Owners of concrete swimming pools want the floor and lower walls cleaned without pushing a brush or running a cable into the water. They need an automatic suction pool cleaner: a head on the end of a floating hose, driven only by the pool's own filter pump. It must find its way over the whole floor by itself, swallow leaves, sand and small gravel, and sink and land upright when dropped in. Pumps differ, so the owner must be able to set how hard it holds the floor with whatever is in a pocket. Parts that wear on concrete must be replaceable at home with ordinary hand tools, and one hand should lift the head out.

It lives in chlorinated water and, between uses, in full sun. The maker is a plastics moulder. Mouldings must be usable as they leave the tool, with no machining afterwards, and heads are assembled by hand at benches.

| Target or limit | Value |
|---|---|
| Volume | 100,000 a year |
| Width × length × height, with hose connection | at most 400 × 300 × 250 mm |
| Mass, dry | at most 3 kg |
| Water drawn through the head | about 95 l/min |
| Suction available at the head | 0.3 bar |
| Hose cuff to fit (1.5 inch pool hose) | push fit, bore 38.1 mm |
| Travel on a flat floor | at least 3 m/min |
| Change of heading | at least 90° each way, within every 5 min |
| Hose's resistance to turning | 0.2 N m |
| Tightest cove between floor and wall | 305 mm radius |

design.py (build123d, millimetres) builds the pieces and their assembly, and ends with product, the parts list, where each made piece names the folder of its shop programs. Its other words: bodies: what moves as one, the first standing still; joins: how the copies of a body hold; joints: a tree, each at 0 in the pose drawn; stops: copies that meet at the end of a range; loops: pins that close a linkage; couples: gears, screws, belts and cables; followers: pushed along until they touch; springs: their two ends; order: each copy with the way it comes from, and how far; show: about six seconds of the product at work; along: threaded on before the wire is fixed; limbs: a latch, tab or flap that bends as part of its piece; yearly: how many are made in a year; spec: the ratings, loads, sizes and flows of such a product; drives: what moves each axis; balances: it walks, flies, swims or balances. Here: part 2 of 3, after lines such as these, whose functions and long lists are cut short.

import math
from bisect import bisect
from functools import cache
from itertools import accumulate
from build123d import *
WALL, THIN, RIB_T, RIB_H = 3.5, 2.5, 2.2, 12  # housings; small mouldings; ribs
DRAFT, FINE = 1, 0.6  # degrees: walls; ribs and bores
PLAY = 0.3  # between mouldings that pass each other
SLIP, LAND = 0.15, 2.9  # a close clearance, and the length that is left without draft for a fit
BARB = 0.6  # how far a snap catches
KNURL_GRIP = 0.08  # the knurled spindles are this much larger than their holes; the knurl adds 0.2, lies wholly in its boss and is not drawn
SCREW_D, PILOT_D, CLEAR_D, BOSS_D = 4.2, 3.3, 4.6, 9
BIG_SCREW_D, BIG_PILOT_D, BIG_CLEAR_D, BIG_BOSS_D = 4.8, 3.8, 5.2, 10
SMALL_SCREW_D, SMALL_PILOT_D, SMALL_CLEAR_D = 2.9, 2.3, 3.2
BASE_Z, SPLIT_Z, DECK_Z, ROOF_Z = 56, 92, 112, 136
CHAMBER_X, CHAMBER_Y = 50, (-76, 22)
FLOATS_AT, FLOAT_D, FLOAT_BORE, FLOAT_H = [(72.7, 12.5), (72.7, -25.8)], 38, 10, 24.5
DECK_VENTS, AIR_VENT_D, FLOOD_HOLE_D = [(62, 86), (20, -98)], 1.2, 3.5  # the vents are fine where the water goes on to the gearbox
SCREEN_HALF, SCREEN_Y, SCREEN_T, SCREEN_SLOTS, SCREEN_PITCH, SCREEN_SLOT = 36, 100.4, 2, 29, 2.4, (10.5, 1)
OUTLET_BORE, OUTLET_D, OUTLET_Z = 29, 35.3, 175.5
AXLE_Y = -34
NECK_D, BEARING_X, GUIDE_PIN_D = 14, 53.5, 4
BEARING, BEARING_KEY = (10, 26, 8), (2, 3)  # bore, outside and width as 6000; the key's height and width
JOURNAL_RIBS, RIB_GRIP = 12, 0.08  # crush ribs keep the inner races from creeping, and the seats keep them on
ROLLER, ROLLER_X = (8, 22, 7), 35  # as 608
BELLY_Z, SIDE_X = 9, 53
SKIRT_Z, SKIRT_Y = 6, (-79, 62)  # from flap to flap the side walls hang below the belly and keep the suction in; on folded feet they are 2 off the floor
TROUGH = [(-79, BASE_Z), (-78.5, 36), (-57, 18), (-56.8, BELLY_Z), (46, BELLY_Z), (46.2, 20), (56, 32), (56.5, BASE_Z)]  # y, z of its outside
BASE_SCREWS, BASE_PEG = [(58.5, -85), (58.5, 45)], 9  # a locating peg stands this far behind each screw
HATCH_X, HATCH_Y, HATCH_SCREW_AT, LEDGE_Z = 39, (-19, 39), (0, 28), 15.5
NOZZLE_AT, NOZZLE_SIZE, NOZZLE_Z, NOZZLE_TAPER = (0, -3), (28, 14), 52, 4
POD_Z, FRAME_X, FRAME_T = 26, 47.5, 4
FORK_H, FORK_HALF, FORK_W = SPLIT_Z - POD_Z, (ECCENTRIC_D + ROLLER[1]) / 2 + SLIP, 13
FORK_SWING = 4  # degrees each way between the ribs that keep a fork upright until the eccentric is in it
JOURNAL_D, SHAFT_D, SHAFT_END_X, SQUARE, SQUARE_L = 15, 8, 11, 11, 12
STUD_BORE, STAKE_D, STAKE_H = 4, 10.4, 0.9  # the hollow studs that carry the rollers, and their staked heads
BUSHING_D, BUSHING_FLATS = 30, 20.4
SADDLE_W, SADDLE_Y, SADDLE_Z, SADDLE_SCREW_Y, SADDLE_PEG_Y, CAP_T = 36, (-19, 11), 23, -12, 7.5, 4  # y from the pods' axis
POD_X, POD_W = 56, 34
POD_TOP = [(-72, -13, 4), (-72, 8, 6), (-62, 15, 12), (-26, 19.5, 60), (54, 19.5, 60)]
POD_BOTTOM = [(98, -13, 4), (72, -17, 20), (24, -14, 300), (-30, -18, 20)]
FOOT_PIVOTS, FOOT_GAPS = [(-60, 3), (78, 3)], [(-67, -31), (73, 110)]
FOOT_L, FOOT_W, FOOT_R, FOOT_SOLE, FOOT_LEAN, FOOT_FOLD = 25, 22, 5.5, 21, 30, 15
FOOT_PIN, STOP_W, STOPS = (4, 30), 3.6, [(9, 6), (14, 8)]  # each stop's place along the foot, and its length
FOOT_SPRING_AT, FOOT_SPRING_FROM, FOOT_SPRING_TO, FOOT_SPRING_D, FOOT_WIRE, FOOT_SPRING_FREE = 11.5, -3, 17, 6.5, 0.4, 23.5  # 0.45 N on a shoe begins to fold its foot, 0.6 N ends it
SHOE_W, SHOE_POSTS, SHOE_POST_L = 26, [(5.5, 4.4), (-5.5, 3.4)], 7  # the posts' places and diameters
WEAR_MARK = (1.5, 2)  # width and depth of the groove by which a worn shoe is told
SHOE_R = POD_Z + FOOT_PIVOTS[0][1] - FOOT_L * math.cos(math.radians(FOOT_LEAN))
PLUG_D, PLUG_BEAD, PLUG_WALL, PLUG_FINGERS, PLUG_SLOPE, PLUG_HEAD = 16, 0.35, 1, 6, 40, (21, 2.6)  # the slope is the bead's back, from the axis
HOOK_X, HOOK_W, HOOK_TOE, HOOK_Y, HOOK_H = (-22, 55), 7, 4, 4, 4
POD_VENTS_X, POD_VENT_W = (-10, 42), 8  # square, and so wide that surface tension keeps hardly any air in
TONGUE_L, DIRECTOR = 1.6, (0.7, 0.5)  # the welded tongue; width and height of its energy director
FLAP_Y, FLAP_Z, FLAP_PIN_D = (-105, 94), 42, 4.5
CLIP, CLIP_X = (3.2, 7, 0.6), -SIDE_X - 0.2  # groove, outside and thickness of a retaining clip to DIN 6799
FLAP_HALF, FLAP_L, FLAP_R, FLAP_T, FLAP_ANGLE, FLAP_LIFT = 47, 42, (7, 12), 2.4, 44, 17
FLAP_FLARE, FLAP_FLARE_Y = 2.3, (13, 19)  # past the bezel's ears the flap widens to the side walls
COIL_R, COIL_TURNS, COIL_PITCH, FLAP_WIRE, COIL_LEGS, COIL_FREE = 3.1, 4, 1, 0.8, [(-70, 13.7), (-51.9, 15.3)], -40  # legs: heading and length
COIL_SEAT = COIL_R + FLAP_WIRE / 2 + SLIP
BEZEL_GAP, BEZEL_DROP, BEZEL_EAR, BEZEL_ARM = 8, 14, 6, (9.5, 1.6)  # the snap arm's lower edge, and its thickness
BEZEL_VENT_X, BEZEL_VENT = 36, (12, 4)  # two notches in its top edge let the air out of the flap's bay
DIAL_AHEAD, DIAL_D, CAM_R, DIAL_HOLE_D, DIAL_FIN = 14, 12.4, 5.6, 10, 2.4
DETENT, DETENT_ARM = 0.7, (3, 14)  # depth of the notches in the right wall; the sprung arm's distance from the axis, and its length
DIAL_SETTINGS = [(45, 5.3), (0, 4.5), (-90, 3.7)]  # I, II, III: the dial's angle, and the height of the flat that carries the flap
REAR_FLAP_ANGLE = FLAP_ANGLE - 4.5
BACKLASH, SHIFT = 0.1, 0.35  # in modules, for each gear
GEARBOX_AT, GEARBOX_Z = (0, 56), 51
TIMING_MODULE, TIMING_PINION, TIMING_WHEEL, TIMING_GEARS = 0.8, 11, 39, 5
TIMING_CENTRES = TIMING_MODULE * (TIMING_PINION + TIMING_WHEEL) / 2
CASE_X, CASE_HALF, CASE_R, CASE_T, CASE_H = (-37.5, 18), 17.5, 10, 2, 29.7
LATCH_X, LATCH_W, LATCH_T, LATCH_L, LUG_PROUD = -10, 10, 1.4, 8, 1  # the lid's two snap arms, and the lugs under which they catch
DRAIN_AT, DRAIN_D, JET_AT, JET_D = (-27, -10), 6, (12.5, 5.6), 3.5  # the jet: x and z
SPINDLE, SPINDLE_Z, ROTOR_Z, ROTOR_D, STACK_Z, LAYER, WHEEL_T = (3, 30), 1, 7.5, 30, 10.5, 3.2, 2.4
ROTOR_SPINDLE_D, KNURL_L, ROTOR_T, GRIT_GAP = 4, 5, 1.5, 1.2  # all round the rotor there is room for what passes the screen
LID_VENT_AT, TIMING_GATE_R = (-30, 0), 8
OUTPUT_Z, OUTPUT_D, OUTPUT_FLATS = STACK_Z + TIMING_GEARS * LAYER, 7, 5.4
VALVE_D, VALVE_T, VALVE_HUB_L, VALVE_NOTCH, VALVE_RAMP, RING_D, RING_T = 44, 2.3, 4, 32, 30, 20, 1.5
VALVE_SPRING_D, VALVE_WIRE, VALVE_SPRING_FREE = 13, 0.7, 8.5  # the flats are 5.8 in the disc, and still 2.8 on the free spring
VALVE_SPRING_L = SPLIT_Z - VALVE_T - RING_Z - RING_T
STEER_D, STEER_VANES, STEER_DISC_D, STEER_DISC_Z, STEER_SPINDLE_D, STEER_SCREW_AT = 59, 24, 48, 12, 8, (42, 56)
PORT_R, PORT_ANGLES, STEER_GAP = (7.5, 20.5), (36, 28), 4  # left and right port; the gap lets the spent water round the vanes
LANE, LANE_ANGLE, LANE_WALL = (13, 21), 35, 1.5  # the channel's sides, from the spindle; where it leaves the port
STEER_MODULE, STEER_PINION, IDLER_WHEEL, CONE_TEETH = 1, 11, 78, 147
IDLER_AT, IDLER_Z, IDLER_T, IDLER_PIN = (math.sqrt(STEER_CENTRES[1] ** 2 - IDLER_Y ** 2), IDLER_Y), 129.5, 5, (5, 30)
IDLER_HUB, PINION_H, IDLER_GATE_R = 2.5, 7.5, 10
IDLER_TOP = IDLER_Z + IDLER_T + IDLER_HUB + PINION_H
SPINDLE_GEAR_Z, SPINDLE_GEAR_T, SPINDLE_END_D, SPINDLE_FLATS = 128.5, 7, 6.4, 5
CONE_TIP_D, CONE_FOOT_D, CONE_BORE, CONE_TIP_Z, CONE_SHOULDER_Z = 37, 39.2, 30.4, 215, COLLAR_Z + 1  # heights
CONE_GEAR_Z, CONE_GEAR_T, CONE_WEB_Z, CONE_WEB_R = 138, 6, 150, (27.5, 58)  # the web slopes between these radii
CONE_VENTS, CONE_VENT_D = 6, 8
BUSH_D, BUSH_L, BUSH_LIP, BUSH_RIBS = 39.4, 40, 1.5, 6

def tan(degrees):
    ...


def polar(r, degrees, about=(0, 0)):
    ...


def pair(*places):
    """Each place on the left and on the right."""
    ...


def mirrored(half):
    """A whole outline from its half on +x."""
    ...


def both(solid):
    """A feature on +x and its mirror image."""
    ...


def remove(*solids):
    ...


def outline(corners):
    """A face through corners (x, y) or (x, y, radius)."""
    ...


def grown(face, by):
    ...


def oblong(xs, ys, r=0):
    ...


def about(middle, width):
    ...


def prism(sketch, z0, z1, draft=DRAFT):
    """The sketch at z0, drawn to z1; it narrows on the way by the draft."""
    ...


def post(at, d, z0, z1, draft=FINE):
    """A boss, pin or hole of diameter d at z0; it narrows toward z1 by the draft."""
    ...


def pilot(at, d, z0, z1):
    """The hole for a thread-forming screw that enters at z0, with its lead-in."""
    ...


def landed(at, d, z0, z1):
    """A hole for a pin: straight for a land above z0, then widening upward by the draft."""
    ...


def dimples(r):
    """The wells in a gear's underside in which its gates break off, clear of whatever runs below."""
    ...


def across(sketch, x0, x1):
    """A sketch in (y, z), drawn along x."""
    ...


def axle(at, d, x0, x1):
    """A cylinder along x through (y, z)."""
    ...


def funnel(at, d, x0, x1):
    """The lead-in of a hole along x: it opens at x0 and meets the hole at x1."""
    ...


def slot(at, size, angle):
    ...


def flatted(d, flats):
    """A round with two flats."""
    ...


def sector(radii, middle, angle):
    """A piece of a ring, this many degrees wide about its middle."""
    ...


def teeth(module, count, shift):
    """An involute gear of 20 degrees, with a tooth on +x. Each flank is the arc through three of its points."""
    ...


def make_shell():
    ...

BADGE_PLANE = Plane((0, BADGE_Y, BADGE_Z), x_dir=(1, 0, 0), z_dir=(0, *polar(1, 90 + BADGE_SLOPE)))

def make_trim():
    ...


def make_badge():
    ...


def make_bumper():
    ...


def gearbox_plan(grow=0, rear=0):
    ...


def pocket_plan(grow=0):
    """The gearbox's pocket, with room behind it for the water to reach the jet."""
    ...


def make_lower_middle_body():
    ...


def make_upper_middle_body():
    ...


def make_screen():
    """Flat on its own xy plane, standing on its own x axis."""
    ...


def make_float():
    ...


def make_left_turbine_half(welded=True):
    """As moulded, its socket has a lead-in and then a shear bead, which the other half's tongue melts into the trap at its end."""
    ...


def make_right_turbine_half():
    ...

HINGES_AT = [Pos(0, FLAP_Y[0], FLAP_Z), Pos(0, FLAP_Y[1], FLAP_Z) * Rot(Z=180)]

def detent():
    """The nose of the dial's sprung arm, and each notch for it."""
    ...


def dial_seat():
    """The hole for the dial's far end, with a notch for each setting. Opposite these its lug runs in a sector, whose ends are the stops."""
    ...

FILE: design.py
def lower_body_windows():
    """What the two side cores form in the left and the right wall."""
    inner, outer, dial = FRAME_X, SIDE_X + 1, (FLAP_Y[1] - DIAL_AHEAD, FLAP_Z)
    left, right = both(across(Pos(AXLE_Y, POD_Z) * flatted(BUSHING_D, BUSHING_FLATS), inner, outer))
    pins = [axle((y, FLAP_Z), FLAP_PIN_D + SLIP, inner, outer) for y in FLAP_Y]
    mouths = [funnel((y, FLAP_Z), FLAP_PIN_D + SLIP, SIDE_X, SIDE_X - 0.4) for y in FLAP_Y]
    return [left, *pins, *mouths, axle(dial, DIAL_D + PLAY, inner, outer)], [right, *(pin.mirror(Plane.YZ) for pin in pins), across(Pos(*dial) * dial_seat(), -outer, -inner)]


def bezel_notches():
    """Blind notches in the side walls' top edges, for the barbs of the bezels."""
    barb = oblong((CHAMBER_X - 1, CHAMBER_X + 1.2), (BEZEL_EAR - 3.4, BEZEL_EAR + PLAY))
    return [at * notch for at in HINGES_AT for notch in both(prism(barb, BASE_Z - FLAP_Z + 0.1, BEZEL_ARM[0] - SLIP, FINE))]


def hatch(grow=0):
    return oblong(about(0, 2 * (HATCH_X + grow)), (HATCH_Y[0] - grow, HATCH_Y[1] + grow), 6 + grow)


def make_lower_body():
    floor_z, end = BELLY_Z + WALL, [(-14, BASE_Z - FLAP_Z), (-11, -BEZEL_DROP), (-1, -20), (14, BELLY_Z - FLAP_Z)]
    skirt = [(SKIRT_Y[0] - 8, BELLY_Z), (SKIRT_Y[0], SKIRT_Z), (SKIRT_Y[1], SKIRT_Z), (SKIRT_Y[1] + 8, BELLY_Z)]
    side = outline([*((FLAP_Y[0] + u, FLAP_Z + v) for u, v in end), *skirt, *((FLAP_Y[1] - u, FLAP_Z + v) for u, v in reversed(end))])
    trough = outline([(TROUGH[0][0] - 0.2, BASE_Z + 10), *TROUGH[1:-1], (TROUGH[-1][0] + 0.2, BASE_Z + 10)])
    width = oblong(about(0, 2 * CHAMBER_X), (-150, 150))
    with BuildPart() as body:
        add(across(side, -SIDE_X, SIDE_X))
        remove(prism(grown(width, 0.3), SKIRT_Z - 1, BASE_Z + 1, FINE).cut(across(trough, -60, 60)))  # the flaps' bays, and the room between the skirts
        remove(prism(width, BASE_Z, BELLY_Z, FINE) & across(grown(trough, -WALL), -60, 60))
        remove(prism(pocket_plan(WALL + PLAY), BASE_Z, GEARBOX_Z - WALL - 0.2))
        add(both(prism(oblong((FRAME_X + SLIP, CHAMBER_X + 1), about(AXLE_Y, BUSHING_D + 10)), floor_z - 1, POD_Z + 16, FINE)))  # pads round the bushings take the pods' end thrust
        # Ribs that keep the forks upright
        reach = FORK_HALF + FORK_W / 2 + (BASE_Z - POD_Z) * tan(FORK_SWING) + RIB_T / 2
        for y in (AXLE_Y - reach, AXLE_Y + reach):
            add(both(prism(oblong((FRAME_X - FRAME_T, CHAMBER_X + 1), about(y, RIB_T + 0.8)), floor_z - 1, BASE_Z - 0.5, FINE) & across(grown(trough, -1), -60, 60)))
        # Hatch, with a ledge and a boss for its cover
        add(prism(hatch(1.9), floor_z, LEDGE_Z))
        remove(prism(hatch(), BELLY_Z, floor_z), prism(hatch(-THIN), floor_z, LEDGE_Z))
        add([post(HATCH_SCREW_AT, BOSS_D + 0.4, LEDGE_Z, LEDGE_Z + 17), prism(oblong(about(0, THIN + 0.4), (HATCH_SCREW_AT[1], TROUGH[4][0] - 1)), LEDGE_Z, LEDGE_Z + 12, FINE)])
        remove(pilot(HATCH_SCREW_AT, PILOT_D, LEDGE_Z, LEDGE_Z + 14.5))
        # Boss and peg for the saddle
        add([post((0, AXLE_Y + SADDLE_SCREW_Y), BOSS_D, floor_z, SADDLE_Z - 0.2), post((0, AXLE_Y + 3.5), BOSS_D, floor_z, floor_z + 4)])
        remove(pilot((0, AXLE_Y + SADDLE_SCREW_Y), PILOT_D, SADDLE_Z - 0.2, floor_z - 1.5), post((0, AXLE_Y + 3.5), CLEAR_D, floor_z + 4, floor_z))
        # Ears
        for x, y in BASE_SCREWS:
            add(both(prism(outline([(SIDE_X - 1, y - 6), (x + 5.5, y - 6, 4), (x + 5.5, y + BASE_PEG + 5, 4), (SIDE_X - 1, y + BASE_PEG + 5)]), BASE_Z, BASE_Z - WALL)))
            remove(*both(post((x, y), CLEAR_D + 0.1, BASE_Z, BASE_Z - WALL)), *both(post((x, y + BASE_PEG), 3.2, BASE_Z, BASE_Z - WALL)))
        remove(*(s for wall in lower_body_windows() for s in wall), *bezel_notches())
        # One, two and three ticks round the dial
        with BuildSketch(Plane.YZ.offset(SIDE_X)):
            for count, (angle, _) in enumerate(DIAL_SETTINGS, 1):
                with Locations((FLAP_Y[1] - DIAL_AHEAD, FLAP_Z)), PolarLocations(DIAL_D / 2 + 2.7, 1, 90 + angle), GridLocations(1, 2.2, 1, count):
                    Rectangle(3, 1)
        extrude(amount=-0.4, mode=Mode.SUBTRACT)
    return body.part


def nozzle(wall=0):
    flare = 2 * (NOZZLE_Z - BELLY_Z) * tan(NOZZLE_TAPER) + 2 * wall
    return prism(slot(NOZZLE_AT, (NOZZLE_SIZE[0] + flare, NOZZLE_SIZE[1] + flare), 0), BELLY_Z, NOZZLE_Z, NOZZLE_TAPER)


def make_access_cover():
    with BuildPart() as cover:
        add(prism(hatch(-0.2), BELLY_Z, BELLY_Z + WALL))
        add([nozzle(THIN), post(HATCH_SCREW_AT, BOSS_D + 5, BELLY_Z, LEDGE_Z, DRAFT)])
        remove(nozzle(), post(HATCH_SCREW_AT, BOSS_D + 0.4, BELLY_Z, LEDGE_Z - THIN, DRAFT), post(HATCH_SCREW_AT, CLEAR_D, BELLY_Z, LEDGE_Z, 0))
    return cover.part


# A-frames and their bearings

def a_frame_holes():
    return [post((side * FORK_HALF, FORK_H), STUD_BORE, 1, ROLLER_X - FRAME_X - 3) for side in (1, -1)]


def make_a_frame(staked=True):
    """Its own z is the pods' axis, outward from the fork's outer face. A hot tip swells each stud in its roller and turns its end over."""
    stud_d, head_d, head_h = (ROLLER[0], STAKE_D, STAKE_H) if staked else (ROLLER[0] - SLIP, ROLLER[0] - 2 * SLIP, 2.5 * STAKE_H)
    tip_z, roller_z, shoulder_z, end_z = SHAFT_END_X - FRAME_X, ROLLER_X - FRAME_X, POD_X - FRAME_X - PLAY, POD_X - FRAME_X + SQUARE_L
    outer, inner = FORK_HALF + FORK_W / 2, FORK_HALF - FORK_W / 2
    with BuildPart() as frame:
        with BuildSketch():
            add(outline(mirrored([(0, -13, 8), (outer, 24, 10), (outer, FORK_H), (inner, FORK_H), (inner, 44, 4)])))
            add(outline(mirrored([(8, 13, 2), (inner, 26, 3), (inner, 35, 3)])), mode=Mode.SUBTRACT)
            with Locations(*pair((FORK_HALF, FORK_H))):
                Circle(FORK_W / 2)
        extrude(amount=-FRAME_T)
        for at in pair((FORK_HALF, FORK_H)):
            add([post(at, ROLLER[0] + 3, -FRAME_T, roller_z + ROLLER[2]), post(at, stud_d, roller_z + ROLLER[2], roller_z), post(at, head_d, roller_z, roller_z - head_h, 0)])
        with BuildSketch(Plane.XZ):
            Polygon((0, tip_z), (SHAFT_D / 2 - 0.5, tip_z), (SHAFT_D / 2, tip_z + 0.5), (SHAFT_D / 2 + 0.05, tip_z + 7.5), (SHAFT_D / 2 + 1.3, -FRAME_T),
                    (JOURNAL_D / 2, 0), (JOURNAL_D / 2 - 0.08, shoulder_z), (0, shoulder_z), align=None)
        revolve(axis=Axis.Z)
        add(prism(oblong(about(0, SQUARE), about(0, SQUARE), 1), shoulder_z, end_z, FINE))
        remove(pilot((0, 0), BIG_PILOT_D, end_z, 0), post((0, 0), 5, tip_z, -1.2), *a_frame_holes())
    return frame.part


def make_side_bushing():
    """Its own z runs outward from the lower body's wall. Its flats keep it from turning, and the pod keeps it in."""
    inner_z = FRAME_X + PLAY - SIDE_X
    with BuildPart() as bushing:
        add(prism(flatted(BUSHING_D + 4, BUSHING_FLATS + 4), 0, 2.4))
        add(prism(flatted(BUSHING_D - SLIP, BUSHING_FLATS - SLIP), 0, -LAND, 0))
        add(prism(flatted(BUSHING_D - SLIP, BUSHING_FLATS - SLIP), -LAND, inner_z, 12))
        remove(post((0, 0), JOURNAL_D + PLAY, inner_z, 2.4))
        remove(*(prism(sector((JOURNAL_D / 2 + 2.3, BUSHING_D / 2 - 2.3), angle, 64), inner_z, 0, FINE) for angle in (0, 180)))
    return bushing.part


def saddle_plan(grow=0):
    return oblong(about(0, SADDLE_W + 2 * grow), (SADDLE_Y[0] - grow, SADDLE_Y[1] + grow), 6 + grow)


def make_saddle_base():
    """Saddle and cap have their origin on the pods' axis. The shafts end so far apart that each fork is lowered straight in and slid out through its wall."""
    foot_z, top_z = BELLY_Z + WALL - POD_Z, SADDLE_Z - POD_Z
    with BuildPart() as base:
        add(prism(saddle_plan(), foot_z, top_z, FINE))
        ribs = both(prism(oblong(about(BOSS_D / 2 + 1.5, 2.4), about(0, 60)), top_z, foot_z, FINE))  # they stand astride the lower body's boss and peg
        remove(prism(saddle_plan(-2.3), foot_z, top_z - 3.6, FINE).cut(*ribs))
        remove(axle((0, 0), SHAFT_D + PLAY, -SADDLE_W, SADDLE_W))
        remove(post((0, SADDLE_SCREW_Y), BOSS_D + 0.1, foot_z + 4, top_z, 0), post((0, SADDLE_PEG_Y), 3.2, top_z, top_z - 2.2, 0))
    return base.part


def make_saddle_cap():
    foot_z, r = SADDLE_Z - POD_Z, (SHAFT_D + PLAY) / 2
    with BuildPart() as cap:
        add(prism(saddle_plan(), foot_z, foot_z + CAP_T))
        add(axle((0, 0), 2 * (r + THIN), -SADDLE_W, SADDLE_W) & prism(saddle_plan(), foot_z, 2 * r))
        remove(axle((0, 0), 2 * r, -SADDLE_W, SADDLE_W), across(oblong((-r, r), (foot_z, 0)), -SADDLE_W, SADDLE_W))
        add(both(prism(oblong((SHAFT_END_X - 0.5 - THIN, SHAFT_END_X - 0.5), about(0, 2 * r + 1)), r + 0.5, foot_z, FINE)))  # the shafts' end stops
        add(post((0, SADDLE_PEG_Y), 3, foot_z, foot_z - 2, 3))
        remove(post((0, SADDLE_SCREW_Y), CLEAR_D, foot_z, foot_z + CAP_T, 0))
    return cap.part


# Pods: two trays welded rim to rim round the feet. Their own z runs outward from the inner face

def on_foot(pivot, along, behind, fold=0):
    """A place in the pod, so far along a foot and so far behind its middle."""
    return polar(behind, FOOT_LEAN + fold, polar(along, FOOT_LEAN + fold - 90, pivot))


@cache
def pod_plan(depth=0):
    rear = [(*on_foot(FOOT_PIVOTS[1], along, FOOT_SPRING_TO + WALL), 4) for along in (-1.5, 19)]  # the rear wall seats the rear spring
    return grown(outline([*POD_TOP, *rear, *POD_BOTTOM]), -depth)


def pod_tray(face_z):
    """The half whose flat side is at face_z, with the feet's pin bosses, stops and spring seats. Pins and springs find their places by lead-ins."""
    rim_z, way = POD_W / 2, 1 if face_z == 0 else -1
    floor_z = face_z + way * WALL
    with BuildPart() as tray:
        add(prism(pod_plan(), rim_z, face_z))
        remove(prism(pod_plan(WALL), rim_z, floor_z))
        remove(*(prism(oblong(xs, (-25, -6.5)), rim_z, floor_z) for xs in FOOT_GAPS))
        for pivot in FOOT_PIVOTS:
            seat = lambda along, behind: outline([on_foot(pivot, FOOT_SPRING_AT + a, FOOT_SPRING_TO + b) for a, b in ((-along, behind[0]), (along, behind[0]), (along, behind[1]), (-along, behind[1]))])
            add(prism(seat(5.8, (-2.2, THIN)), floor_z, rim_z, FINE))
            remove(prism(seat(FOOT_SPRING_D / 2 + PLAY, (-3, 0)), rim_z, rim_z - way * (FOOT_SPRING_D / 2 + PLAY), 0))
            remove(prism(seat(FOOT_SPRING_D / 2 + PLAY + 0.8, (-4, 0.8)), rim_z, rim_z - way * 1.2, 35))
            boss_z = rim_z - way * (FOOT_W / 2 + PLAY)
            add(post(pivot, FOOT_PIN[0] + 5, floor_z, boss_z))
            hole = post(pivot, FOOT_PIN[0] + SLIP, rim_z, rim_z - way * (FOOT_PIN[1] / 2 + SLIP), 0)
            if way > 0:  # crush ribs hold the pin upright in the inner half
                hole = hole.cut(*(Pos(*pivot) * Rot(Z=60 * k) * prism(oblong(((FOOT_PIN[0] - RIB_GRIP) / 2, FOOT_PIN[0]), about(0, 0.9)), 0, rim_z, 0) for k in range(6)))
            remove(hole, post(pivot, FOOT_PIN[0] + (1 if way > 0 else 2), boss_z, boss_z - way * 1.2, 45))
            for (along, length), side, fold in zip(STOPS, (-1, 1), (0, FOOT_FOLD)):
                stop = oblong(about(side * (FOOT_R - 0.03 + length / 2), length), about(-along, STOP_W), 0.6)
                add(Pos(*pivot) * Rot(Z=FOOT_LEAN + fold) * prism(stop, floor_z, floor_z + way * 7, FINE))
    return tray.part


def pod_seam(play=0):
    """The weld runs along the whole top, and along the bottom between the feet."""
    x0, x1 = FOOT_GAPS[0][1] + 3 - play, FOOT_GAPS[1][0] - 3 + play
    return prism(outline([(x0, -30), (x1, -30), (x1, 10 - play), (90 + play, 10 - play), (90 + play, 30), (-90, 30), (-90, 10 - play), (x0, 10 - play)]), 0, POD_W, 0)


def pod_tongue(play, length=TONGUE_L):
    """Locates the halves."""
    rim_z = POD_W / 2
    return prism(pod_plan(1.7 - play), rim_z, rim_z + length, 0).cut(prism(pod_plan(WALL + play), rim_z, rim_z + 2, 0)) & pod_seam(play)


def energy_director(root_z):
    """A ridge of 60 degrees along the tongue. It melts under the horn and fills the groove."""
    width, height = DIRECTOR
    outer, inner = about((1.7 + WALL) / 2, width)
    return prism(pod_plan(outer), root_z, root_z + height, 30).cut(prism(pod_plan(inner), root_z, root_z + height, -30)) & pod_seam()


def pod_vents():
    """Notches in the outer half's top wall, by which the air leaves."""
    return [prism(oblong(about(x, POD_VENT_W), about(POD_TOP[-1][1] - WALL / 2, WALL + 2)), POD_W / 2, POD_W / 2 + TONGUE_L + POD_VENT_W) for x in POD_VENTS_X]


def hook_slots():
    return [prism(oblong((x - HOOK_W / 2 - HOOK_TOE - 0.5, x + HOOK_W / 2 + 0.2), (HOOK_Y - SLIP, HOOK_Y + HOOK_H + SLIP)), POD_W - WALL, POD_W, FINE) for x in HOOK_X]


@cache
def make_left_inner_pod(welded=True):
    with BuildPart() as half:
        add(pod_tray(0))
        add(pod_tongue(0, TONGUE_L if welded else TONGUE_L - 0.1))
        if not welded:
            add(energy_director(POD_W / 2 + TONGUE_L - 0.1))
        add(prism(oblong(about(0, SQUARE + 2 * WALL), about(0, SQUARE + 2 * WALL), 3), WALL, SQUARE_L + THIN, FINE))
        add(prism(oblong(about(0, THIN), (-15, 18)), WALL, SQUARE_L, FINE))
        add(prism(oblong((-20, 40), about(0, THIN)), WALL, SQUARE_L - 2, FINE))
        remove(prism(oblong(about(0, SQUARE + 0.06), about(0, SQUARE + 0.06), 0.9), 0, SQUARE_L, FINE))
        remove(prism(oblong(about(0, SQUARE + 1.2), about(0, SQUARE + 1.2), 1.2), 0, 0.7, 45))
        remove(post((0, 0), BIG_CLEAR_D, SQUARE_L, SQUARE_L + THIN, 0))
    return half.part


@cache
def make_left_outer_pod():
    with BuildPart() as half:
        add(pod_tray(POD_W))
        remove(pod_tongue(0.1))
        remove(post((0, 0), PLUG_D + 1.6, POD_W, POD_W - 0.8, 45), post((0, 0), PLUG_D, POD_W, POD_W - WALL, 0))
        remove(*hook_slots(), *pod_vents())
    return half.part


def make_right_inner_pod(welded=True):
    with BuildPart() as half:
        add(make_left_inner_pod(welded).mirror(Plane.XY))
    return half.part


def make_right_outer_pod():
    with BuildPart() as half:
        add(make_left_outer_pod().mirror(Plane.XY))
    return half.part


def foot_bores():
    return both(post((0, 0), FOOT_PIN[0] + 0.2, 0, FOOT_W / 2 + 1, -FINE).rotate(Axis.Y, 90))


def make_foot():
    """Its own x is the pivot; it hangs along -y, and z points to the spring."""
    plan = oblong(about(0, FOOT_W), (-FOOT_SOLE, FOOT_R + 1))
    with BuildPart() as foot:
        add([prism(plan, 0, FOOT_R), prism(plan, 0, -FOOT_R)])
        add(across(slot((-FOOT_SOLE, 0), (2 * (FOOT_SOLE + FOOT_R), 2 * FOOT_R), 0), -FOOT_W, FOOT_W), mode=Mode.INTERSECT)
        remove(prism(oblong(about(0, FOOT_W - 2 * THIN), (THIN - FOOT_SOLE, -4.6), 1.5), FOOT_R, FOOT_SPRING_FROM))
        add(post((0, -FOOT_SPRING_AT), FOOT_SPRING_D - 2 * FOOT_WIRE - 0.8, FOOT_SPRING_FROM, FOOT_SPRING_FROM + 3, 15))
        for x, d in SHOE_POSTS:  # barbed posts
            tip, r = -FOOT_SOLE - SHOE_POST_L, d / 2
            with BuildSketch():
                add(outline([(x, 1 - FOOT_SOLE), (x + r, 1 - FOOT_SOLE), (x + r, tip + 3), (x + r + 0.4, tip + 3), (x + r + 0.4, tip + 2.5), (x + r - 0.6, tip), (x, tip)]))
            revolve(axis=Axis((x, 0, 0), (0, 1, 0)))
        remove(*foot_bores())
    return foot.part


def make_shoe():
    """Its own z runs up the foot, from the face that meets it."""
    with BuildPart() as shoe:
        with BuildSketch(Plane.YZ):
            with Locations((0, FOOT_SOLE - FOOT_L)):
                Circle(SHOE_R)
            Rectangle(2 * SHOE_R, FOOT_L - FOOT_SOLE, align=(Align.CENTER, Align.MAX))
            Rectangle(3 * SHOE_R, SHOE_R, align=(Align.CENTER, Align.MIN), mode=Mode.SUBTRACT)
        extrude(amount=SHOE_W / 2, both=True)
        fillet([e for e in shoe.edges() if abs(e.center().X) > SHOE_W / 2 - 0.1 and e.center().Z < -0.1], 1.5)
        remove(*(post((x, 0), d - 0.5, 0, -SHOE_POST_L - 0.5, 0) for x, d in SHOE_POSTS))
        remove(prism(oblong(about(0, WEAR_MARK[0]), about(0, 2 * SHOE_R)), FOOT_SOLE - FOOT_L - SHOE_R, FOOT_SOLE - FOOT_L - SHOE_R + WEAR_MARK[1]))
    return shoe.part


def coil_spring(d, wire, length):
    with BuildPart() as spring:
        with BuildSketch():
            Circle(d / 2)
            Circle(d / 2 - wire, mode=Mode.SUBTRACT)
        extrude(amount=length)
    return spring.part


def make_foot_spring():
    return coil_spring(FOOT_SPRING_D, FOOT_WIRE, FOOT_SPRING_TO - FOOT_SPRING_FROM)


def plug_slits():
    return [prism(Rot(Z=360 * k / PLUG_FINGERS) * oblong(about(0, PLUG_D + 1), about(0, 1.8)), -THIN - WALL - 3, 0, FINE) for k in range(PLUG_FINGERS // 2)]


def pry_notch():
    return prism(oblong(about(0, 6), (-PLUG_HEAD[0], -PLUG_D / 2 - 0.4)), 0, 1.2)


def make_pod_plug():
    """Its fingers pass through the wing and snap behind the pod's wall. The bead's back is sloped, so that a screwdriver in the notch prises it out unharmed."""
    r, bead, catch, (head_d, head_t) = PLUG_D / 2 - 0.05, PLUG_D / 2 + PLUG_BEAD, -THIN - WALL, PLUG_HEAD
    crest = catch - (bead - r) / tan(PLUG_SLOPE)
    with BuildPart() as plug:
        with BuildSketch(Plane.XZ):
            add(outline([(0, 0), (r - PLUG_WALL - 0.05, 0), (r - PLUG_WALL + 0.05, catch - 3), (r - 0.2, catch - 3), (bead, crest - 0.3), (bead, crest), (r, catch), (r + 0.06, 0),
                         (head_d / 2, 0), (head_d / 2 - 0.1, head_t, 1), (0, head_t)]))
        revolve(axis=Axis.Z)
        remove(*plug_slits(), pry_notch())
    return plug.part


# Flaps, bezels and dial. A flap's own x is its hinge, y runs to its belly, and it is open toward z

def flap_section(depth):
    small, large = (r - depth for r in FLAP_R)
    under = 270 - math.degrees(math.asin((large - small) / FLAP_L))
    with BuildSketch() as section:
        with BuildLine():
            ThreePointArc((-small, 0), polar(small, 225), polar(small, under))
            Line(polar(small, under), polar(large, under, (FLAP_L, 0)))
            ThreePointArc(polar(large, under, (FLAP_L, 0)), polar(large, 315, (FLAP_L, 0)), (FLAP_L + large, 0))
            Line((FLAP_L + large, 0), (-small, 0))
        make_face()
    return section.sketch


def flap_bores():
    return both(axle((0, 0), FLAP_PIN_D + PLAY, FLAP_HALF - FLAP_T - 0.5, FLAP_HALF + 1).fuse(funnel((0, 0), FLAP_PIN_D + PLAY, FLAP_HALF + 1, FLAP_HALF - 0.6)))


def flap_notch():
    """Lets the coil in under its hook, and its other leg out to the bezel."""
    return prism(oblong(about(0, COIL_TURNS * COIL_PITCH + 2.6), (-FLAP_R[0] - 1, -2.2)), 0, -COIL_SEAT - SLIP)


def under_hook():
    """The coil's seat, and the window in the flap's back through which the mould forms it."""
    return axle((0, 0), 2 * COIL_SEAT, -1.2, 1.2).fuse(across(outline([(-0.5, 0), (COIL_SEAT, 0), (COIL_SEAT + 0.2, -10), (-0.7, -10)]), -1.2, 1.2))


@cache
def flap_tray():
    (start, end), wide = FLAP_FLARE_Y, FLAP_HALF + FLAP_FLARE
    neck, belly = oblong(about(0, 2 * FLAP_HALF), (-20, 60)), outline(mirrored([(FLAP_HALF - FLAP_FLARE, 2 * start - end), (wide, end), (wide, 70)]))
    span = lambda wall: prism(grown(neck, -wall), 0, -15).fuse(prism(grown(belly, -wall), 0, -15))
    with BuildPart() as flap:
        add(across(flap_section(0), -60, 60) & span(0))
        remove(across(flap_section(FLAP_T), -60, 60) & span(FLAP_T))
        add(both(axle((0, 0), 2 * FLAP_R[0], 0, 60) & prism(oblong((FLAP_HALF - FLAP_T, FLAP_HALF), (-20, 20)), 0, 8)))
        for x in pair((COIL_TURNS * COIL_PITCH / 2 + 2.2, 0)):  # the spring's leg lies between two ribs
            add(prism(oblong(about(x[0], 1.6), (9, 19)), -8.5, -3.5) & across(flap_section(1), -60, 60))
        # The spring presses its coil up into a hook between two cheeks, so that it stays on the axis while the pin is pushed through
        hook = outline([(0, -FLAP_R[0]), (COIL_SEAT + 2.6, -FLAP_R[0]), (COIL_SEAT + 2.2, COIL_SEAT + 2, 4), (0.2, COIL_SEAT + 2)])
        add(across(hook, -2, 2) & prism(oblong(about(0, 2.1), about(0, 20)), -FLAP_R[0] + 1, FLAP_R[0], FINE))
        cheek = prism(oblong(about(COIL_TURNS * COIL_PITCH / 2 + 2.2, 1.6), (-FLAP_R[0], FLAP_R[0])), -FLAP_R[0] - 1, 0) & across(flap_section(1), -60, 60)
        add(both(cheek.cut(axle((0, 0), FLAP_PIN_D + PLAY, 0, 60))))
        remove(*flap_bores(), flap_notch(), under_hook())
        remove(*(prism(oblong(about(x, WEAR_MARK[0]), about(FLAP_L, 12)), -FLAP_R[1], 0.8 - FLAP_R[1]) for x in (-6, 0, 6)))  # wear marks
    return flap.part


def make_front_flap():
    """It hangs lower than the rear flap, so a pad comes up to meet the spring's leg."""
    with BuildPart() as flap:
        add(flap_tray())
        add(across(Rot(Z=FLAP_ANGLE - REAR_FLAP_ANGLE) * flap_section(0), *about(0, COIL_TURNS * COIL_PITCH + 4.4)).cut(across(Rot(Z=FLAP_ANGLE - REAR_FLAP_ANGLE) * flap_section(FLAP_T), -10, 10))
            & prism(oblong((-10, 10), (9.5, 18.5)), -9, -3))
    return flap.part


def make_rear_flap():
    """Its finger lies on the dial's cam."""
    flat = DIAL_SETTINGS[1][1]
    finger = Rot(Z=REAR_FLAP_ANGLE) * outline([(-2, 5), (4.5, 2), (7.5, flat), (DIAL_AHEAD + 5, flat), (DIAL_AHEAD + 5, flat + 4, 2), (2, flat + 9, 4)])
    with BuildPart() as flap:
        add(flap_tray())
        add(across(finger, -FLAP_HALF, FLAP_T - FLAP_HALF))
    return flap.part


def make_flap_pin():
    r, groove, far, tip = FLAP_PIN_D / 2, CLIP[0] / 2, CLIP_X - CLIP[2] - SLIP, CLIP_X - 2.6
    with BuildPart() as pin:
        with BuildSketch():
            add(outline([(tip, 0), (tip, r - 1.3), (tip + 1.3, r), (far, r), (far, groove), (CLIP_X, groove), (CLIP_X, r),
                         (SIDE_X, r), (SIDE_X, 3), (SIDE_X + 1.4, 3, 0.8), (SIDE_X + 1.4, 0)]))
        revolve(axis=Axis.X)
    return pin.part


def coil_ends():
    """The tips of the flap spring's legs. Its own x points to the middle of the body, y upward."""
    (first, upper), (last, lower) = COIL_LEGS
    rise = COIL_PITCH * (COIL_TURNS + (last - first) / 360) / 2
    return (*polar(-upper, first, polar(COIL_R, first - 90)), -rise), (*polar(lower, last, polar(COIL_R, last - 90)), rise)


@cache
def make_flap_spring():
    with BuildPart() as spring:
        with BuildSketch(Plane.XZ):
            with Locations((COIL_R, 0)):
                Rectangle(FLAP_WIRE + 0.02, 2 * coil_ends()[1][2] + FLAP_WIRE + 0.02)
        revolve(axis=Axis.Z)
        for tip, (heading, length), way in zip(coil_ends(), COIL_LEGS, (1, -1)):
            add(Solid.make_cylinder(FLAP_WIRE / 2, length, Plane(tip, z_dir=polar(way, heading))))
    return spring.part


def bezel_bores():
    return both(axle((0, 0), FLAP_PIN_D + SLIP, FLAP_HALF, CHAMBER_X).fuse(funnel((0, 0), FLAP_PIN_D + SLIP, CHAMBER_X, CHAMBER_X - 1.2)))


def make_bezel():
    """Closes an end of the lower body, takes the flap spring's thrust and stops the flap. Two arms snap into the side walls and hold it until the pin is in. Its own y is up, z points inward."""
    half, crest, top = CHAMBER_X - 0.5, CHAMBER_X - 0.2 + BARB, BASE_Z - FLAP_Z - SLIP
    slope = math.radians(FLAP_ANGLE) + math.asin((FLAP_R[1] - FLAP_R[0]) / FLAP_L)
    stop = ((BEZEL_DROP - THIN) * math.cos(slope) - FLAP_R[0]) / math.sin(slope)
    with BuildPart() as bezel:
        add(prism(oblong(about(0, 2 * half), (-BEZEL_DROP, top)), -BEZEL_GAP, -BEZEL_GAP - THIN))
        add(prism(oblong(about(0, 2 * half), (-BEZEL_DROP, THIN - BEZEL_DROP)), -BEZEL_GAP, stop, FINE))
        add(both(prism(oblong((FLAP_HALF + PLAY, half), (-BEZEL_EAR, BEZEL_ARM[0] - 2)), -BEZEL_GAP, BEZEL_EAR, FINE)))
        add(both(prism(oblong((half - BEZEL_ARM[1], half), (BEZEL_ARM[0], top)), -BEZEL_GAP, BEZEL_EAR, FINE)))
        barb = outline([(half - 0.5, BEZEL_EAR - 3.3), (crest, BEZEL_EAR - 3.3), (crest, BEZEL_EAR - 2.6), (half - 0.5, BEZEL_EAR)])
        add(both(Solid.extrude(Plane.XZ.offset(-BEZEL_ARM[0] - 0.15) * barb, (0, top - BEZEL_ARM[0] - 0.3, 0))))
        add(both(prism(oblong(about(COIL_TURNS * COIL_PITCH / 2 + 2.2, 1.6), (8, top)), -BEZEL_GAP, 2 - BEZEL_GAP)))
        remove(*bezel_bores(), *both(prism(oblong(about(BEZEL_VENT_X, BEZEL_VENT[0]), (top - BEZEL_VENT[1], top + 1)), -BEZEL_GAP, -BEZEL_GAP - THIN, 0)))
    return bezel.part


def make_flap_dial():
    """A finned shaft along its own x, turned by a coin or blade in its pointed slot, which points up. The flap lies on one of three flats.
    At the far end a sprung arm clicks into a notch and hooks behind the wall, and a lug runs between two stops."""
    head_x, cam_x, r, end = CHAMBER_X - PLAY, FLAP_HALF - FLAP_T - PLAY, (DIAL_HOLE_D - PLAY) / 2, -SIDE_X - 3
    hook = DIAL_HOLE_D / 2 + DETENT + PLAY
    with BuildSketch() as cam:
        Circle(CAM_R)
        for angle, flat in DIAL_SETTINGS:
            add(Rot(Z=-angle) * oblong((-10, 10), (flat, 10)), mode=Mode.SUBTRACT)
    with BuildPart() as dial:
        add([axle((0, 0), DIAL_D, head_x, SIDE_X), across(cam.sketch, cam_x, head_x), axle((0, 0), DIAL_D, cam_x - DIAL_FIN, cam_x)])
        fins = [prism(oblong((end, cam_x), about(0, width)), 0, way * height) for width, height in ((2 * r + 1, DIAL_FIN / 2), (DIAL_FIN, r)) for way in (1, -1)]
        add([fin & axle((0, 0), 2 * r, end, cam_x) for fin in fins])
        add(axle((0, 0), DIAL_D, -head_x, DIAL_FIN - head_x) & across(oblong((-DIAL_D, 1), about(0, 2 * DIAL_D)), end, 0))
        add(axle((0, 0), DIAL_D, -SIDE_X, -head_x) & across(oblong((-DIAL_D, 0), about(0, DIAL_FIN)), end, 0))
        add(across(detent(), -SIDE_X - PLAY, -CHAMBER_X))
        add(prism(outline([(end, r - 1), (-SIDE_X - SLIP, r - 1), (-SIDE_X - SLIP, hook), (-SIDE_X - 0.7, hook), (end, r - 0.3)]), -1.1, 1.1, 0))
        remove(prism(oblong((end - 1, end + DETENT_ARM[1] + 3), (DIAL_FIN / 2 + 0.1, DETENT_ARM[0]), 0.8), -1.5, 1.5, 0))
        remove(across(outline([(-1.5, -DIAL_D), (1.5, -DIAL_D), (1.3, 3), (0, DIAL_D / 2 - 1), (-1.3, 3)]), SIDE_X - 1.6, SIDE_X))
        remove(prism(oblong((cam_x + 0.5, head_x - 0.5), (-2, 3)), -DIAL_D / 2, 2))
    return dial.part


# Timing gearbox: a paddle rotor and six stages on two spindles turn the valve disc

SPINDLES_AT = [(0, 0), (-TIMING_CENTRES, 0)]


def gearbox_jet():
    return Solid.make_cylinder(JET_D / 2, 5.5, Plane((JET_AT[0], CASE_HALF + CASE_T + 1, JET_AT[1]), z_dir=(0, -1, 0)))


def gearbox_drain():
    return post(DRAIN_AT, DRAIN_D, CASE_T + 1, -WALL - 1)


def on_both_flanks(solid):
    return [solid, solid.mirror(Plane.XZ)]

def make_gearbox_case():
    with BuildPart() as case:
        add(prism(gearbox_plan(CASE_T + PLAY), CASE_H, 0, FINE))
        remove(prism(gearbox_plan(PLAY), CASE_H, CASE_T, FINE))
        for at, d, z in zip(SPINDLES_AT, (ROTOR_SPINDLE_D, SPINDLE[0]), (ROTOR_Z - 0.1, STACK_Z - 0.1)):
            add(post(at, d + 3.8, CASE_T, z))
            remove(landed(at, d - KNURL_GRIP, SPINDLE_Z, z))
        add(post(DRAIN_AT, DRAIN_D + 3, 0, -WALL))
        add(on_both_flanks(prism(oblong(about(LATCH_X, LATCH_W), (CASE_HALF + 1, CASE_HALF + CASE_T + PLAY + LUG_PROUD)), CASE_H, CASE_H - LATCH_L, FINE)))
        remove(gearbox_drain(), gearbox_jet())
    return case.part


def latch_windows():
    """Through these the mould forms the barbs of the lid's arms."""
    face = CASE_HALF + CASE_T + PLAY + LUG_PROUD + 0.1
    return on_both_flanks(prism(oblong(about(LATCH_X, LATCH_W / 2 + 0.4), (face - 1.7, face + 0.15)), CASE_T, -LATCH_L - 0.1, FINE))


def lid_vent():
    return post(LID_VENT_AT, AIR_VENT_D, -1, CASE_T + 1)


def make_gearbox_lid():
    face, catch = CASE_HALF + CASE_T + PLAY + LUG_PROUD + 0.1, -LATCH_L - 0.1
    barb = outline([(face + 0.5, catch), (face - BARB - 0.2, catch), (face - BARB - 0.2, catch - 0.5), (face + 0.5, catch - 3)])
    with BuildPart() as lid:
        add([prism(gearbox_plan(CASE_T + PLAY + 1), 0, CASE_T), prism(gearbox_plan(PLAY - SLIP / 2), 0, -LAND, FINE)])
        remove(prism(gearbox_plan(PLAY - 1.2), -LAND, 0))
        add(on_both_flanks(prism(oblong(about(LATCH_X, LATCH_W), (CASE_HALF, face + LATCH_T)), 0, CASE_T)))
        add(on_both_flanks(prism(oblong(about(LATCH_X, LATCH_W), (face - 0.1, face + LATCH_T)), 0, catch - 3, FINE)))
        add(on_both_flanks(across(barb, *about(LATCH_X, LATCH_W / 2))))
        remove(*latch_windows(), lid_vent())
        add(post(SPINDLES_AT[1], SPINDLE[0] + 3, CASE_T, CASE_T + 1.2, 20))
        remove(post(SPINDLES_AT[1], SPINDLE[0] + 0.1, 0, 1.6, 0), post(SPINDLES_AT[0], OUTPUT_D + 0.2, 0, CASE_T, 0))
    return lid.part


def rotor_spindle_profile():
    thick, thin, shoulder, length = ROTOR_SPINDLE_D / 2, SPINDLE[0] / 2, STACK_Z + LAYER - SPINDLE_Z, SPINDLE[1]
    return [(0, 0), (thick - PLAY, 0), (thick, PLAY), (thick, shoulder), (thin, shoulder), (thin, length - PLAY), (thin - PLAY, length), (0, length)]


def make_rotor_spindle():
    """The rotor runs on its thick end. The second gear stands on its shoulder, so that the stack's thrust never reaches the rotor."""
    with BuildPart() as spindle:
        with BuildSketch(Plane.XZ):
            Polygon(*rotor_spindle_profile(), align=None)
        revolve(axis=Axis.Z)
    return spindle.part


def make_timing_rotor():
    pinion_z = STACK_Z - ROTOR_Z - GRIT_GAP
    disc_z = pinion_z - ROTOR_T
    with BuildPart() as rotor:
        add([post((0, 0), ROTOR_D, disc_z, pinion_z, 0), post((0, 0), ROTOR_SPINDLE_D + 3, disc_z, 0)])
        with PolarLocations(0, 12):
            add(prism(oblong((ROTOR_D / 4, ROTOR_D / 2 - 0.2), about(0, 1.3)), disc_z, CASE_T + GRIT_GAP - ROTOR_Z))
        add(prism(teeth(TIMING_MODULE, TIMING_PINION, SHIFT), pinion_z, STACK_Z + LAYER - ROTOR_Z - PLAY, 0))
        remove(post((0, 0), ROTOR_SPINDLE_D + 0.2, 0, 20, 0))
    return rotor.part


def make_timing_gear():
    with BuildPart() as gear:
        add(prism(teeth(TIMING_MODULE, TIMING_WHEEL, -SHIFT), 0, WHEEL_T, 0))
        add(prism(teeth(TIMING_MODULE, TIMING_PINION, SHIFT), WHEEL_T, 2 * LAYER - 0.1, 0))
        Hole(SPINDLE[0] / 2 + 0.1)
        remove(*dimples(TIMING_GATE_R))
    return gear.part


def make_output_gear():
    lid_z, top_z = CASE_H - OUTPUT_Z, SPLIT_Z - GEARBOX_Z - OUTPUT_Z - 0.5
    with BuildPart() as gear:
        add(prism(teeth(TIMING_MODULE, TIMING_WHEEL, -SHIFT), 0, WHEEL_T, 0))
        add([post((0, 0), OUTPUT_D + 3, WHEEL_T, lid_z - 0.2), post((0, 0), OUTPUT_D, WHEEL_T, lid_z + CASE_T - 0.1, 0)])
        add(prism(flatted(OUTPUT_D, OUTPUT_FLATS), lid_z + CASE_T - 0.1, top_z, FINE))
        chamfer(gear.faces().sort_by(Axis.Z)[-1].edges(), 0.5)
        remove(landed((0, 0), SPINDLE[0] + 0.15, 0, top_z), *dimples(TIMING_GATE_R))
    return gear.part


def make_valve_ring():
    """The cup that seats the valve spring."""
    with BuildPart() as ring:
        add(post((0, 0), RING_D, 4, 0, DRAFT))
        remove(post((0, 0), VALVE_SPRING_D + 2, 4, RING_T, 12))
        remove(prism(flatted(OUTPUT_D + 0.1, OUTPUT_FLATS + 0.1), 0, RING_T, 0))
    return ring.part


def make_valve_disc():
    """Its face is at z = 0, and it turns clockwise. The notch opens one steering port, then neither, then the other.
    The closing edge is a ramp, and the disc can give 1.5 on its spring, so that it rides over a grain instead of stripping the gears."""
    hub_z, rise = -VALVE_T - VALVE_HUB_L, VALVE_T / 2
    ramp = outline([(-1, -rise), (0, -rise), (rise / tan(VALVE_RAMP), 0), (-1, 0)])
    with BuildPart() as valve:
        with BuildSketch():
            Circle(VALVE_D / 2)
            add(sector((PORT_R[0] - 1, VALVE_D), 0, VALVE_NOTCH), mode=Mode.SUBTRACT)
        extrude(amount=-VALVE_T)
        remove(Rot(Z=VALVE_NOTCH / 2) * across(ramp, PORT_R[0] - 0.5, VALVE_D))
        add(post((0, 0), VALVE_SPRING_D - 2 * VALVE_WIRE - 0.6, -VALVE_T, hub_z, 3))
        remove(prism(flatted(OUTPUT_D + PLAY, OUTPUT_FLATS + PLAY), hub_z, 0, FINE), prism(flatted(OUTPUT_D + 1.3, OUTPUT_FLATS + 1.3), hub_z, hub_z + 0.6, 45))
    return valve.part


def make_valve_spring():
    return coil_spring(VALVE_SPRING_D, VALVE_WIRE, VALVE_SPRING_L)


# Steering. Case and turbine have their origin under the ports

def make_steering_case():
    r, height, front = STEER_D / 2 + STEER_GAP, DECK_Z - WALL - SPLIT_Z, CHAMBER_Y[1] + WALL + 0.1 - GEARBOX_AT[1]
    horseshoe = lambda radius: slot((0, -radius), (4 * radius, 2 * radius), 90)
    inner, outer, back = PORT_R[0] - 0.5, LANE[1], max(PORT_ANGLES) / 2 + 1
    top_z, lane = STEER_DISC_Z - 0.5, lambda sides, ends: Rot(Z=LANE_ANGLE) * oblong(sides, ends)
    with BuildPart() as channel:
        add(prism(sector((inner - LANE_WALL, outer + LANE_WALL), (LANE_ANGLE - back - 11) / 2, LANE_ANGLE + back + 11), THIN, top_z, FINE))
        add([prism(lane(sides, (-1, length)), THIN, top_z, FINE) for sides, length in (((outer - 1, outer + LANE_WALL - 0.1), 4), ((LANE[0] - LANE_WALL, LANE[0] + 1), 17))])
        remove(*(prism(way, top_z, THIN, FINE) for way in (sector((inner, outer), 0, 2 * back), sector(LANE, LANE_ANGLE / 2, LANE_ANGLE - 2), lane((LANE[0], outer - 0.15), (-2, 19)))))
    with BuildPart() as case:
        add(prism(horseshoe(r + THIN), 0, height, FINE))
        remove(prism(horseshoe(r), height, THIN, FINE), prism(oblong((-50, 50), (front - 90, front)), height + 1, -1, FINE))
        add(both(prism(slot((STEER_SCREW_AT[0] - 4, 0), (19, 11), 0), 0, THIN)))
        add(both(channel.part))  # each aims its port's water along the rim, one each way round
        add([post((0, 0), 8, THIN, THIN + 1.4), post((0, 0), 4, THIN, STEER_DISC_Z + 3)])
        remove(*(prism(sector(PORT_R, turn, angle), 0, THIN, 0) for turn, angle in zip((0, 180), PORT_ANGLES)), *both(post((STEER_SCREW_AT[0], 0), CLEAR_D, 0, THIN, 0)))
    return case.part


def make_steering_turbine():
    top_z, gear_z, end_z = STEER_DISC_Z + THIN, SPINDLE_GEAR_Z - SPLIT_Z, SPINDLE_GEAR_Z + SPINDLE_GEAR_T - SPLIT_Z - 0.2
    with BuildPart() as rotor:
        add([post((0, 0), STEER_DISC_D, STEER_DISC_Z, top_z, 0), post((0, 0), STEER_SPINDLE_D + 1, STEER_DISC_Z, THIN + 1.5)])
        add(post((0, 0), STEER_D, STEER_DISC_Z, top_z, 0).cut(post((0, 0), STEER_D - 3, STEER_DISC_Z, top_z, 0)))
        with PolarLocations(0, STEER_VANES):
            add(prism(oblong((STEER_DISC_D / 2 - 0.4, STEER_D / 2 - 0.4), about(0, 1.4)), top_z, THIN + 1, FINE))
        add([post((0, 0), STEER_SPINDLE_D + 3, top_z, DECK_Z - WALL - SPLIT_Z - 0.4), post((0, 0), STEER_SPINDLE_D + 0.5, top_z, gear_z)])
        add(prism(flatted(SPINDLE_END_D, SPINDLE_FLATS), gear_z, end_z, FINE))
        remove(post((0, 0), 4.3, THIN + 1.5, end_z - 11.5), pilot((0, 0), SMALL_PILOT_D, end_z, end_z - 9))
    return rotor.part


def make_spindle_gear():
    with BuildPart() as gear:
        add([prism(teeth(STEER_MODULE, STEER_PINION, SHIFT), 0, SPINDLE_GEAR_T, 0), post((0, 0), SPINDLE_END_D + 2.2, SPINDLE_GEAR_T, SPINDLE_GEAR_T + 1.5)])
        remove(prism(flatted(SPINDLE_END_D + 0.06, SPINDLE_FLATS + 0.06), 0, SPINDLE_GEAR_T, FINE))
        Hole(SMALL_CLEAR_D / 2)
    return gear.part


def make_intermediate_gear():
    rim = STEER_MODULE * (IDLER_WHEEL / 2 - 4.3)
    with BuildPart() as gear:
        add(prism(teeth(STEER_MODULE, IDLER_WHEEL, -SHIFT), 0, IDLER_T, 0))
        remove(post((0, 0), 2 * rim, IDLER_T, THIN, 10), *dimples(IDLER_GATE_R))
        add(post((0, 0), STEER_MODULE * (STEER_PINION + 3.5), THIN, IDLER_T + IDLER_HUB, 2))
        add(prism(teeth(STEER_MODULE, STEER_PINION, SHIFT), IDLER_T + IDLER_HUB, IDLER_TOP - IDLER_Z, 0))
        remove(*(post((0, 0), IDLER_PIN[0] + SLIP, IDLER_T, z, -FINE) for z in (0, IDLER_TOP - IDLER_Z)))
    return gear.part


def cone_vents():
    """They let the air out from under the web."""
    return [post(polar(CONE_WEB_R[0] + 1 + CONE_VENT_D / 2, 360 * k / CONE_VENTS), CONE_VENT_D, CONE_GEAR_T, CONE_WEB_Z - CONE_GEAR_Z + 1) for k in range(CONE_VENTS)]


def make_cone_gear():
    """The hose cone on its gear; z = 0 is under the teeth. The hub is as long as it is wide, so that the hose can't cock it."""
    tip, shoulder, web, seat = (z - CONE_GEAR_Z for z in (CONE_TIP_Z, CONE_SHOULDER_Z, CONE_WEB_Z, OUTLET_Z + BUSH_LIP))
    rim, (near, far), under = STEER_MODULE * CONE_TEETH / 2 - 3, CONE_WEB_R, CONE_GEAR_T - THIN
    bore = lambda z: (BUSH_D + PLAY) / 2 - (z - seat + BUSH_L) * tan(FINE)
    hub = bore(0) + THIN
    with BuildPart() as cone:
        add(prism(teeth(STEER_MODULE, CONE_TEETH, -SHIFT), 0, CONE_GEAR_T, 0))
        Hole(rim - 1)
        with BuildSketch(Plane.XZ):
            add(outline([(CONE_BORE / 2, tip), (CONE_TIP_D / 2, tip, 1), (CONE_FOOT_D / 2, shoulder, 0.5), (hub - 0.4, shoulder, 0.8), (hub, web, 0.8), (near, web), (far, CONE_GEAR_T),
                         (rim, CONE_GEAR_T), (rim, 0), (rim - 2, 0), (rim - 2.2, under), (far, under), (near, web - THIN), (hub, web - THIN, 1), (hub - 0.2, 0),
                         (bore(0) + 0.5, 0), (bore(0.8), 0.8), (bore(seat), seat), (CONE_FOOT_D / 2 - 3.2, seat)]))
        revolve(axis=Axis.Z)
        remove(*cone_vents())
    return cone.part


def make_cone_bushing():
    """Crush ribs centre it on the outlet, and its lip seals on the outlet's end, which is z = 0."""
    foot_z = BUSH_LIP - BUSH_L
    outlet = lambda play: post((0, 0), OUTLET_D + play - 2 * (OUTLET_Z + foot_z - ROOF_Z) * tan(FINE), foot_z, 0)
    ribs = [prism(Rot(Z=360 * k / BUSH_RIBS) * oblong((OUTLET_BORE / 2, BUSH_D), about(0, 1.5)), 1, foot_z - 1, FINE).cut(outlet(-RIB_GRIP)) for k in range(BUSH_RIBS)]
    with BuildPart() as bushing:
        add(post((0, 0), BUSH_D, foot_z, BUSH_LIP - 0.05))
        chamfer(bushing.faces().sort_by(Axis.Z)[-1].edges(), 0.4)
        remove(outlet(PLAY + 0.1).cut(*ribs))
        Hole(OUTLET_BORE / 2)
    return bushing.part


# Bought parts

@cache
def make_screw(d, length):
    """Thread-forming pan head with a cross recess."""
    with BuildPart() as screw:
        with BuildSketch(Plane.XZ):
            add(outline([(0, -length), (0.1 * d, -length), (d / 2, 0.8 * d - length), (d / 2, 0), (0.95 * d, 0), (0.95 * d, 0.83 * d, 0.35 * d), (0, 0.83 * d)]))
        revolve(axis=Axis.Z)
        remove(post((0, 0), 1.15 * d, 0.83 * d, 0.3 * d, 35) & prism(oblong(about(0, 2 * d), about(0, 0.24 * d)) + oblong(about(0, 0.24 * d), about(0, 2 * d)), 0, d, 0))
    return screw.part


def make_pod_screw(d=BIG_SCREW_D, length=19):
    with BuildPart() as screw:
        with BuildSketch():
            RegularPolygon(4, 6, major_radius=False)
        extrude(amount=3.8)
        with BuildSketch(Plane.XZ):
            Polygon((0, -length), (0.1 * d, -length), (d / 2, 0.8 * d - length), (d / 2, 0), (0, 0), align=None)
        revolve(axis=Axis.Z)
    return screw.part


def make_washer(bore, outside, thickness, notches=0):
    with BuildPart() as washer:
        with BuildSketch():
            Circle(outside / 2)
            Circle(bore / 2, mode=Mode.SUBTRACT)
            if notches:
                with PolarLocations(outside / 2, notches):
                    Rectangle(2, 1, mode=Mode.SUBTRACT)
        extrude(amount=thickness)
    return washer.part


def make_clip(groove, outside, thickness):
    """Open toward -y."""
    with BuildPart() as clip:
        with BuildSketch():
            Circle(outside / 2)
            Circle(groove / 2, mode=Mode.SUBTRACT)
            add(outline(mirrored([(0.42 * groove, 0), (0.42 * groove, -outside)])), mode=Mode.SUBTRACT)
        extrude(amount=thickness)
    return clip.part


def make_dowel(d, length):
    with BuildPart() as pin:
        Cylinder(d / 2, length, align=(Align.CENTER, Align.CENTER, Align.MIN))
        chamfer(pin.edges().filter_by(GeomType.CIRCLE), d / 10)
    return pin.part


def make_inner_race(bore, outside, width):
    return make_washer(bore, bore + (outside - bore) / 3, width)


def make_outer_race(bore, outside, width, key=None):
    with BuildPart() as race:
        add(make_washer(bore + (outside - bore) / 3 + 0.1, outside, width))
        chamfer(race.edges().filter_by(GeomType.CIRCLE).group_by(SortBy.RADIUS)[-1], 0.3)
        if key:
            add(prism(oblong((outside / 2 - 1, outside / 2 + key[0]), (-key[1], 0)), 0, width, 0))
    return race.part


# Where the pieces stand

def sideways(side, x, y=AXLE_Y, z=POD_Z):
    """A piece's own z points outward along x; on the right it is turned half round."""
    return Plane((side * x, y, z), x_dir=(0, side, 0), z_dir=(side, 0, 0)).location


def pod_place(side):
    """Right-hand pod halves are mirrored, so they lie the same way round as the left ones."""
    return Plane.YZ.location * Pos(AXLE_Y, POD_Z, side * POD_X)


def mesh_turn(driver_at, driver_turn, driver_teeth, at, count):
    """The turn that puts a gear's gap to its driver's tooth."""
    line = math.degrees(math.atan2(at[1] - driver_at[1], at[0] - driver_at[0]))
    return line + 180 + 180 / count + (line - driver_turn) * driver_teeth / count


SIDES = (1, -1)
TURBINE_AT = Plane.YZ.location * Pos(AXLE_Y, SPLIT_Z)
ROLLERS_AT = [(side * ROLLER_X, AXLE_Y + way * FORK_HALF, SPLIT_Z) for side in SIDES for way in (-1, 1)]
PIVOTS_AT = [(side * (POD_X + POD_W / 2), AXLE_Y + x, POD_Z + y) for side in SIDES for x, y in FOOT_PIVOTS]
FEET_AT = [Plane(at, x_dir=(-1, 0, 0), z_dir=(0, *polar(1, FOOT_LEAN))).location for at in PIVOTS_AT]
COILS_AT = [at * Rot(X=1.1) * Plane.YZ.location for at in HINGES_AT]
GEARBOX = Pos(*GEARBOX_AT, GEARBOX_Z)
TIMING_AT = [GEARBOX * Pos(*SPINDLES_AT[(k + 1) % 2], STACK_Z + k * LAYER) for k in range(TIMING_GEARS + 1)]
IDLER_TURN = mesh_turn(GEARBOX_AT, 0, STEER_PINION, IDLER_AT, IDLER_WHEEL)
CONE_TURN = mesh_turn(IDLER_AT, IDLER_TURN, STEER_PINION, (0, 0), CONE_TEETH)
UPWARD = Rot(X=180)
WASHER_T, LOCK_WASHER_T = 1, 0.8
SADDLE_SCREW_AT = Pos(0, AXLE_Y + SADDLE_SCREW_Y, SADDLE_Z + CAP_T)

if __name__ == "__main__":
    body_screw, timing_gear, a_frame, bushing, foot, shoe, bezel = make_screw(SCREW_D, 16), make_timing_gear(), make_a_frame(), make_side_bushing(), make_foot(), make_shoe(), make_bezel()
    assembly = Compound(children=[
        Location() * make_shell(),  # Shell-1
        Location() * make_trim(),  # Trim-1
        BADGE_PLANE.location * make_badge(),  # Badge-1
        Location() * make_bumper(),  # Bumper-1
        Location() * make_upper_middle_body(),  # Upper middle body-1
        Location() * make_lower_middle_body(),  # Lower middle body-1
        Location() * make_lower_body(),  # Lower body-1
        Location() * make_access_cover(),  # Access cover-1
        Plane.XZ.offset(-SCREEN_Y - SCREEN_T).location * Pos(0, BASE_Z + WALL) * make_screen(),  # Rear screen-1
        *[Pos(*at, DECK_Z) * make_float() for at in pair(*FLOATS_AT)],  # Float
        TURBINE_AT * make_left_turbine_half(),  # Left turbine half-1
        TURBINE_AT * make_right_turbine_half(),  # Right turbine half-1
        *[TURBINE_AT * Pos(Z=z) * make_inner_race(*BEARING) for z in (BEARING_X, -BEARING_X - BEARING[2])],  # Bearing inner race
        *[TURBINE_AT * Pos(Z=z) * make_outer_race(*BEARING, BEARING_KEY) for z in (BEARING_X, -BEARING_X - BEARING[2])],  # Bearing outer race
        *[sideways(side, FRAME_X) * a_frame for side in SIDES],  # A-frame
        *[sideways(math.copysign(1, x), ROLLER_X, y, z) * make_inner_race(*ROLLER) for x, y, z in ROLLERS_AT],  # Roller inner race
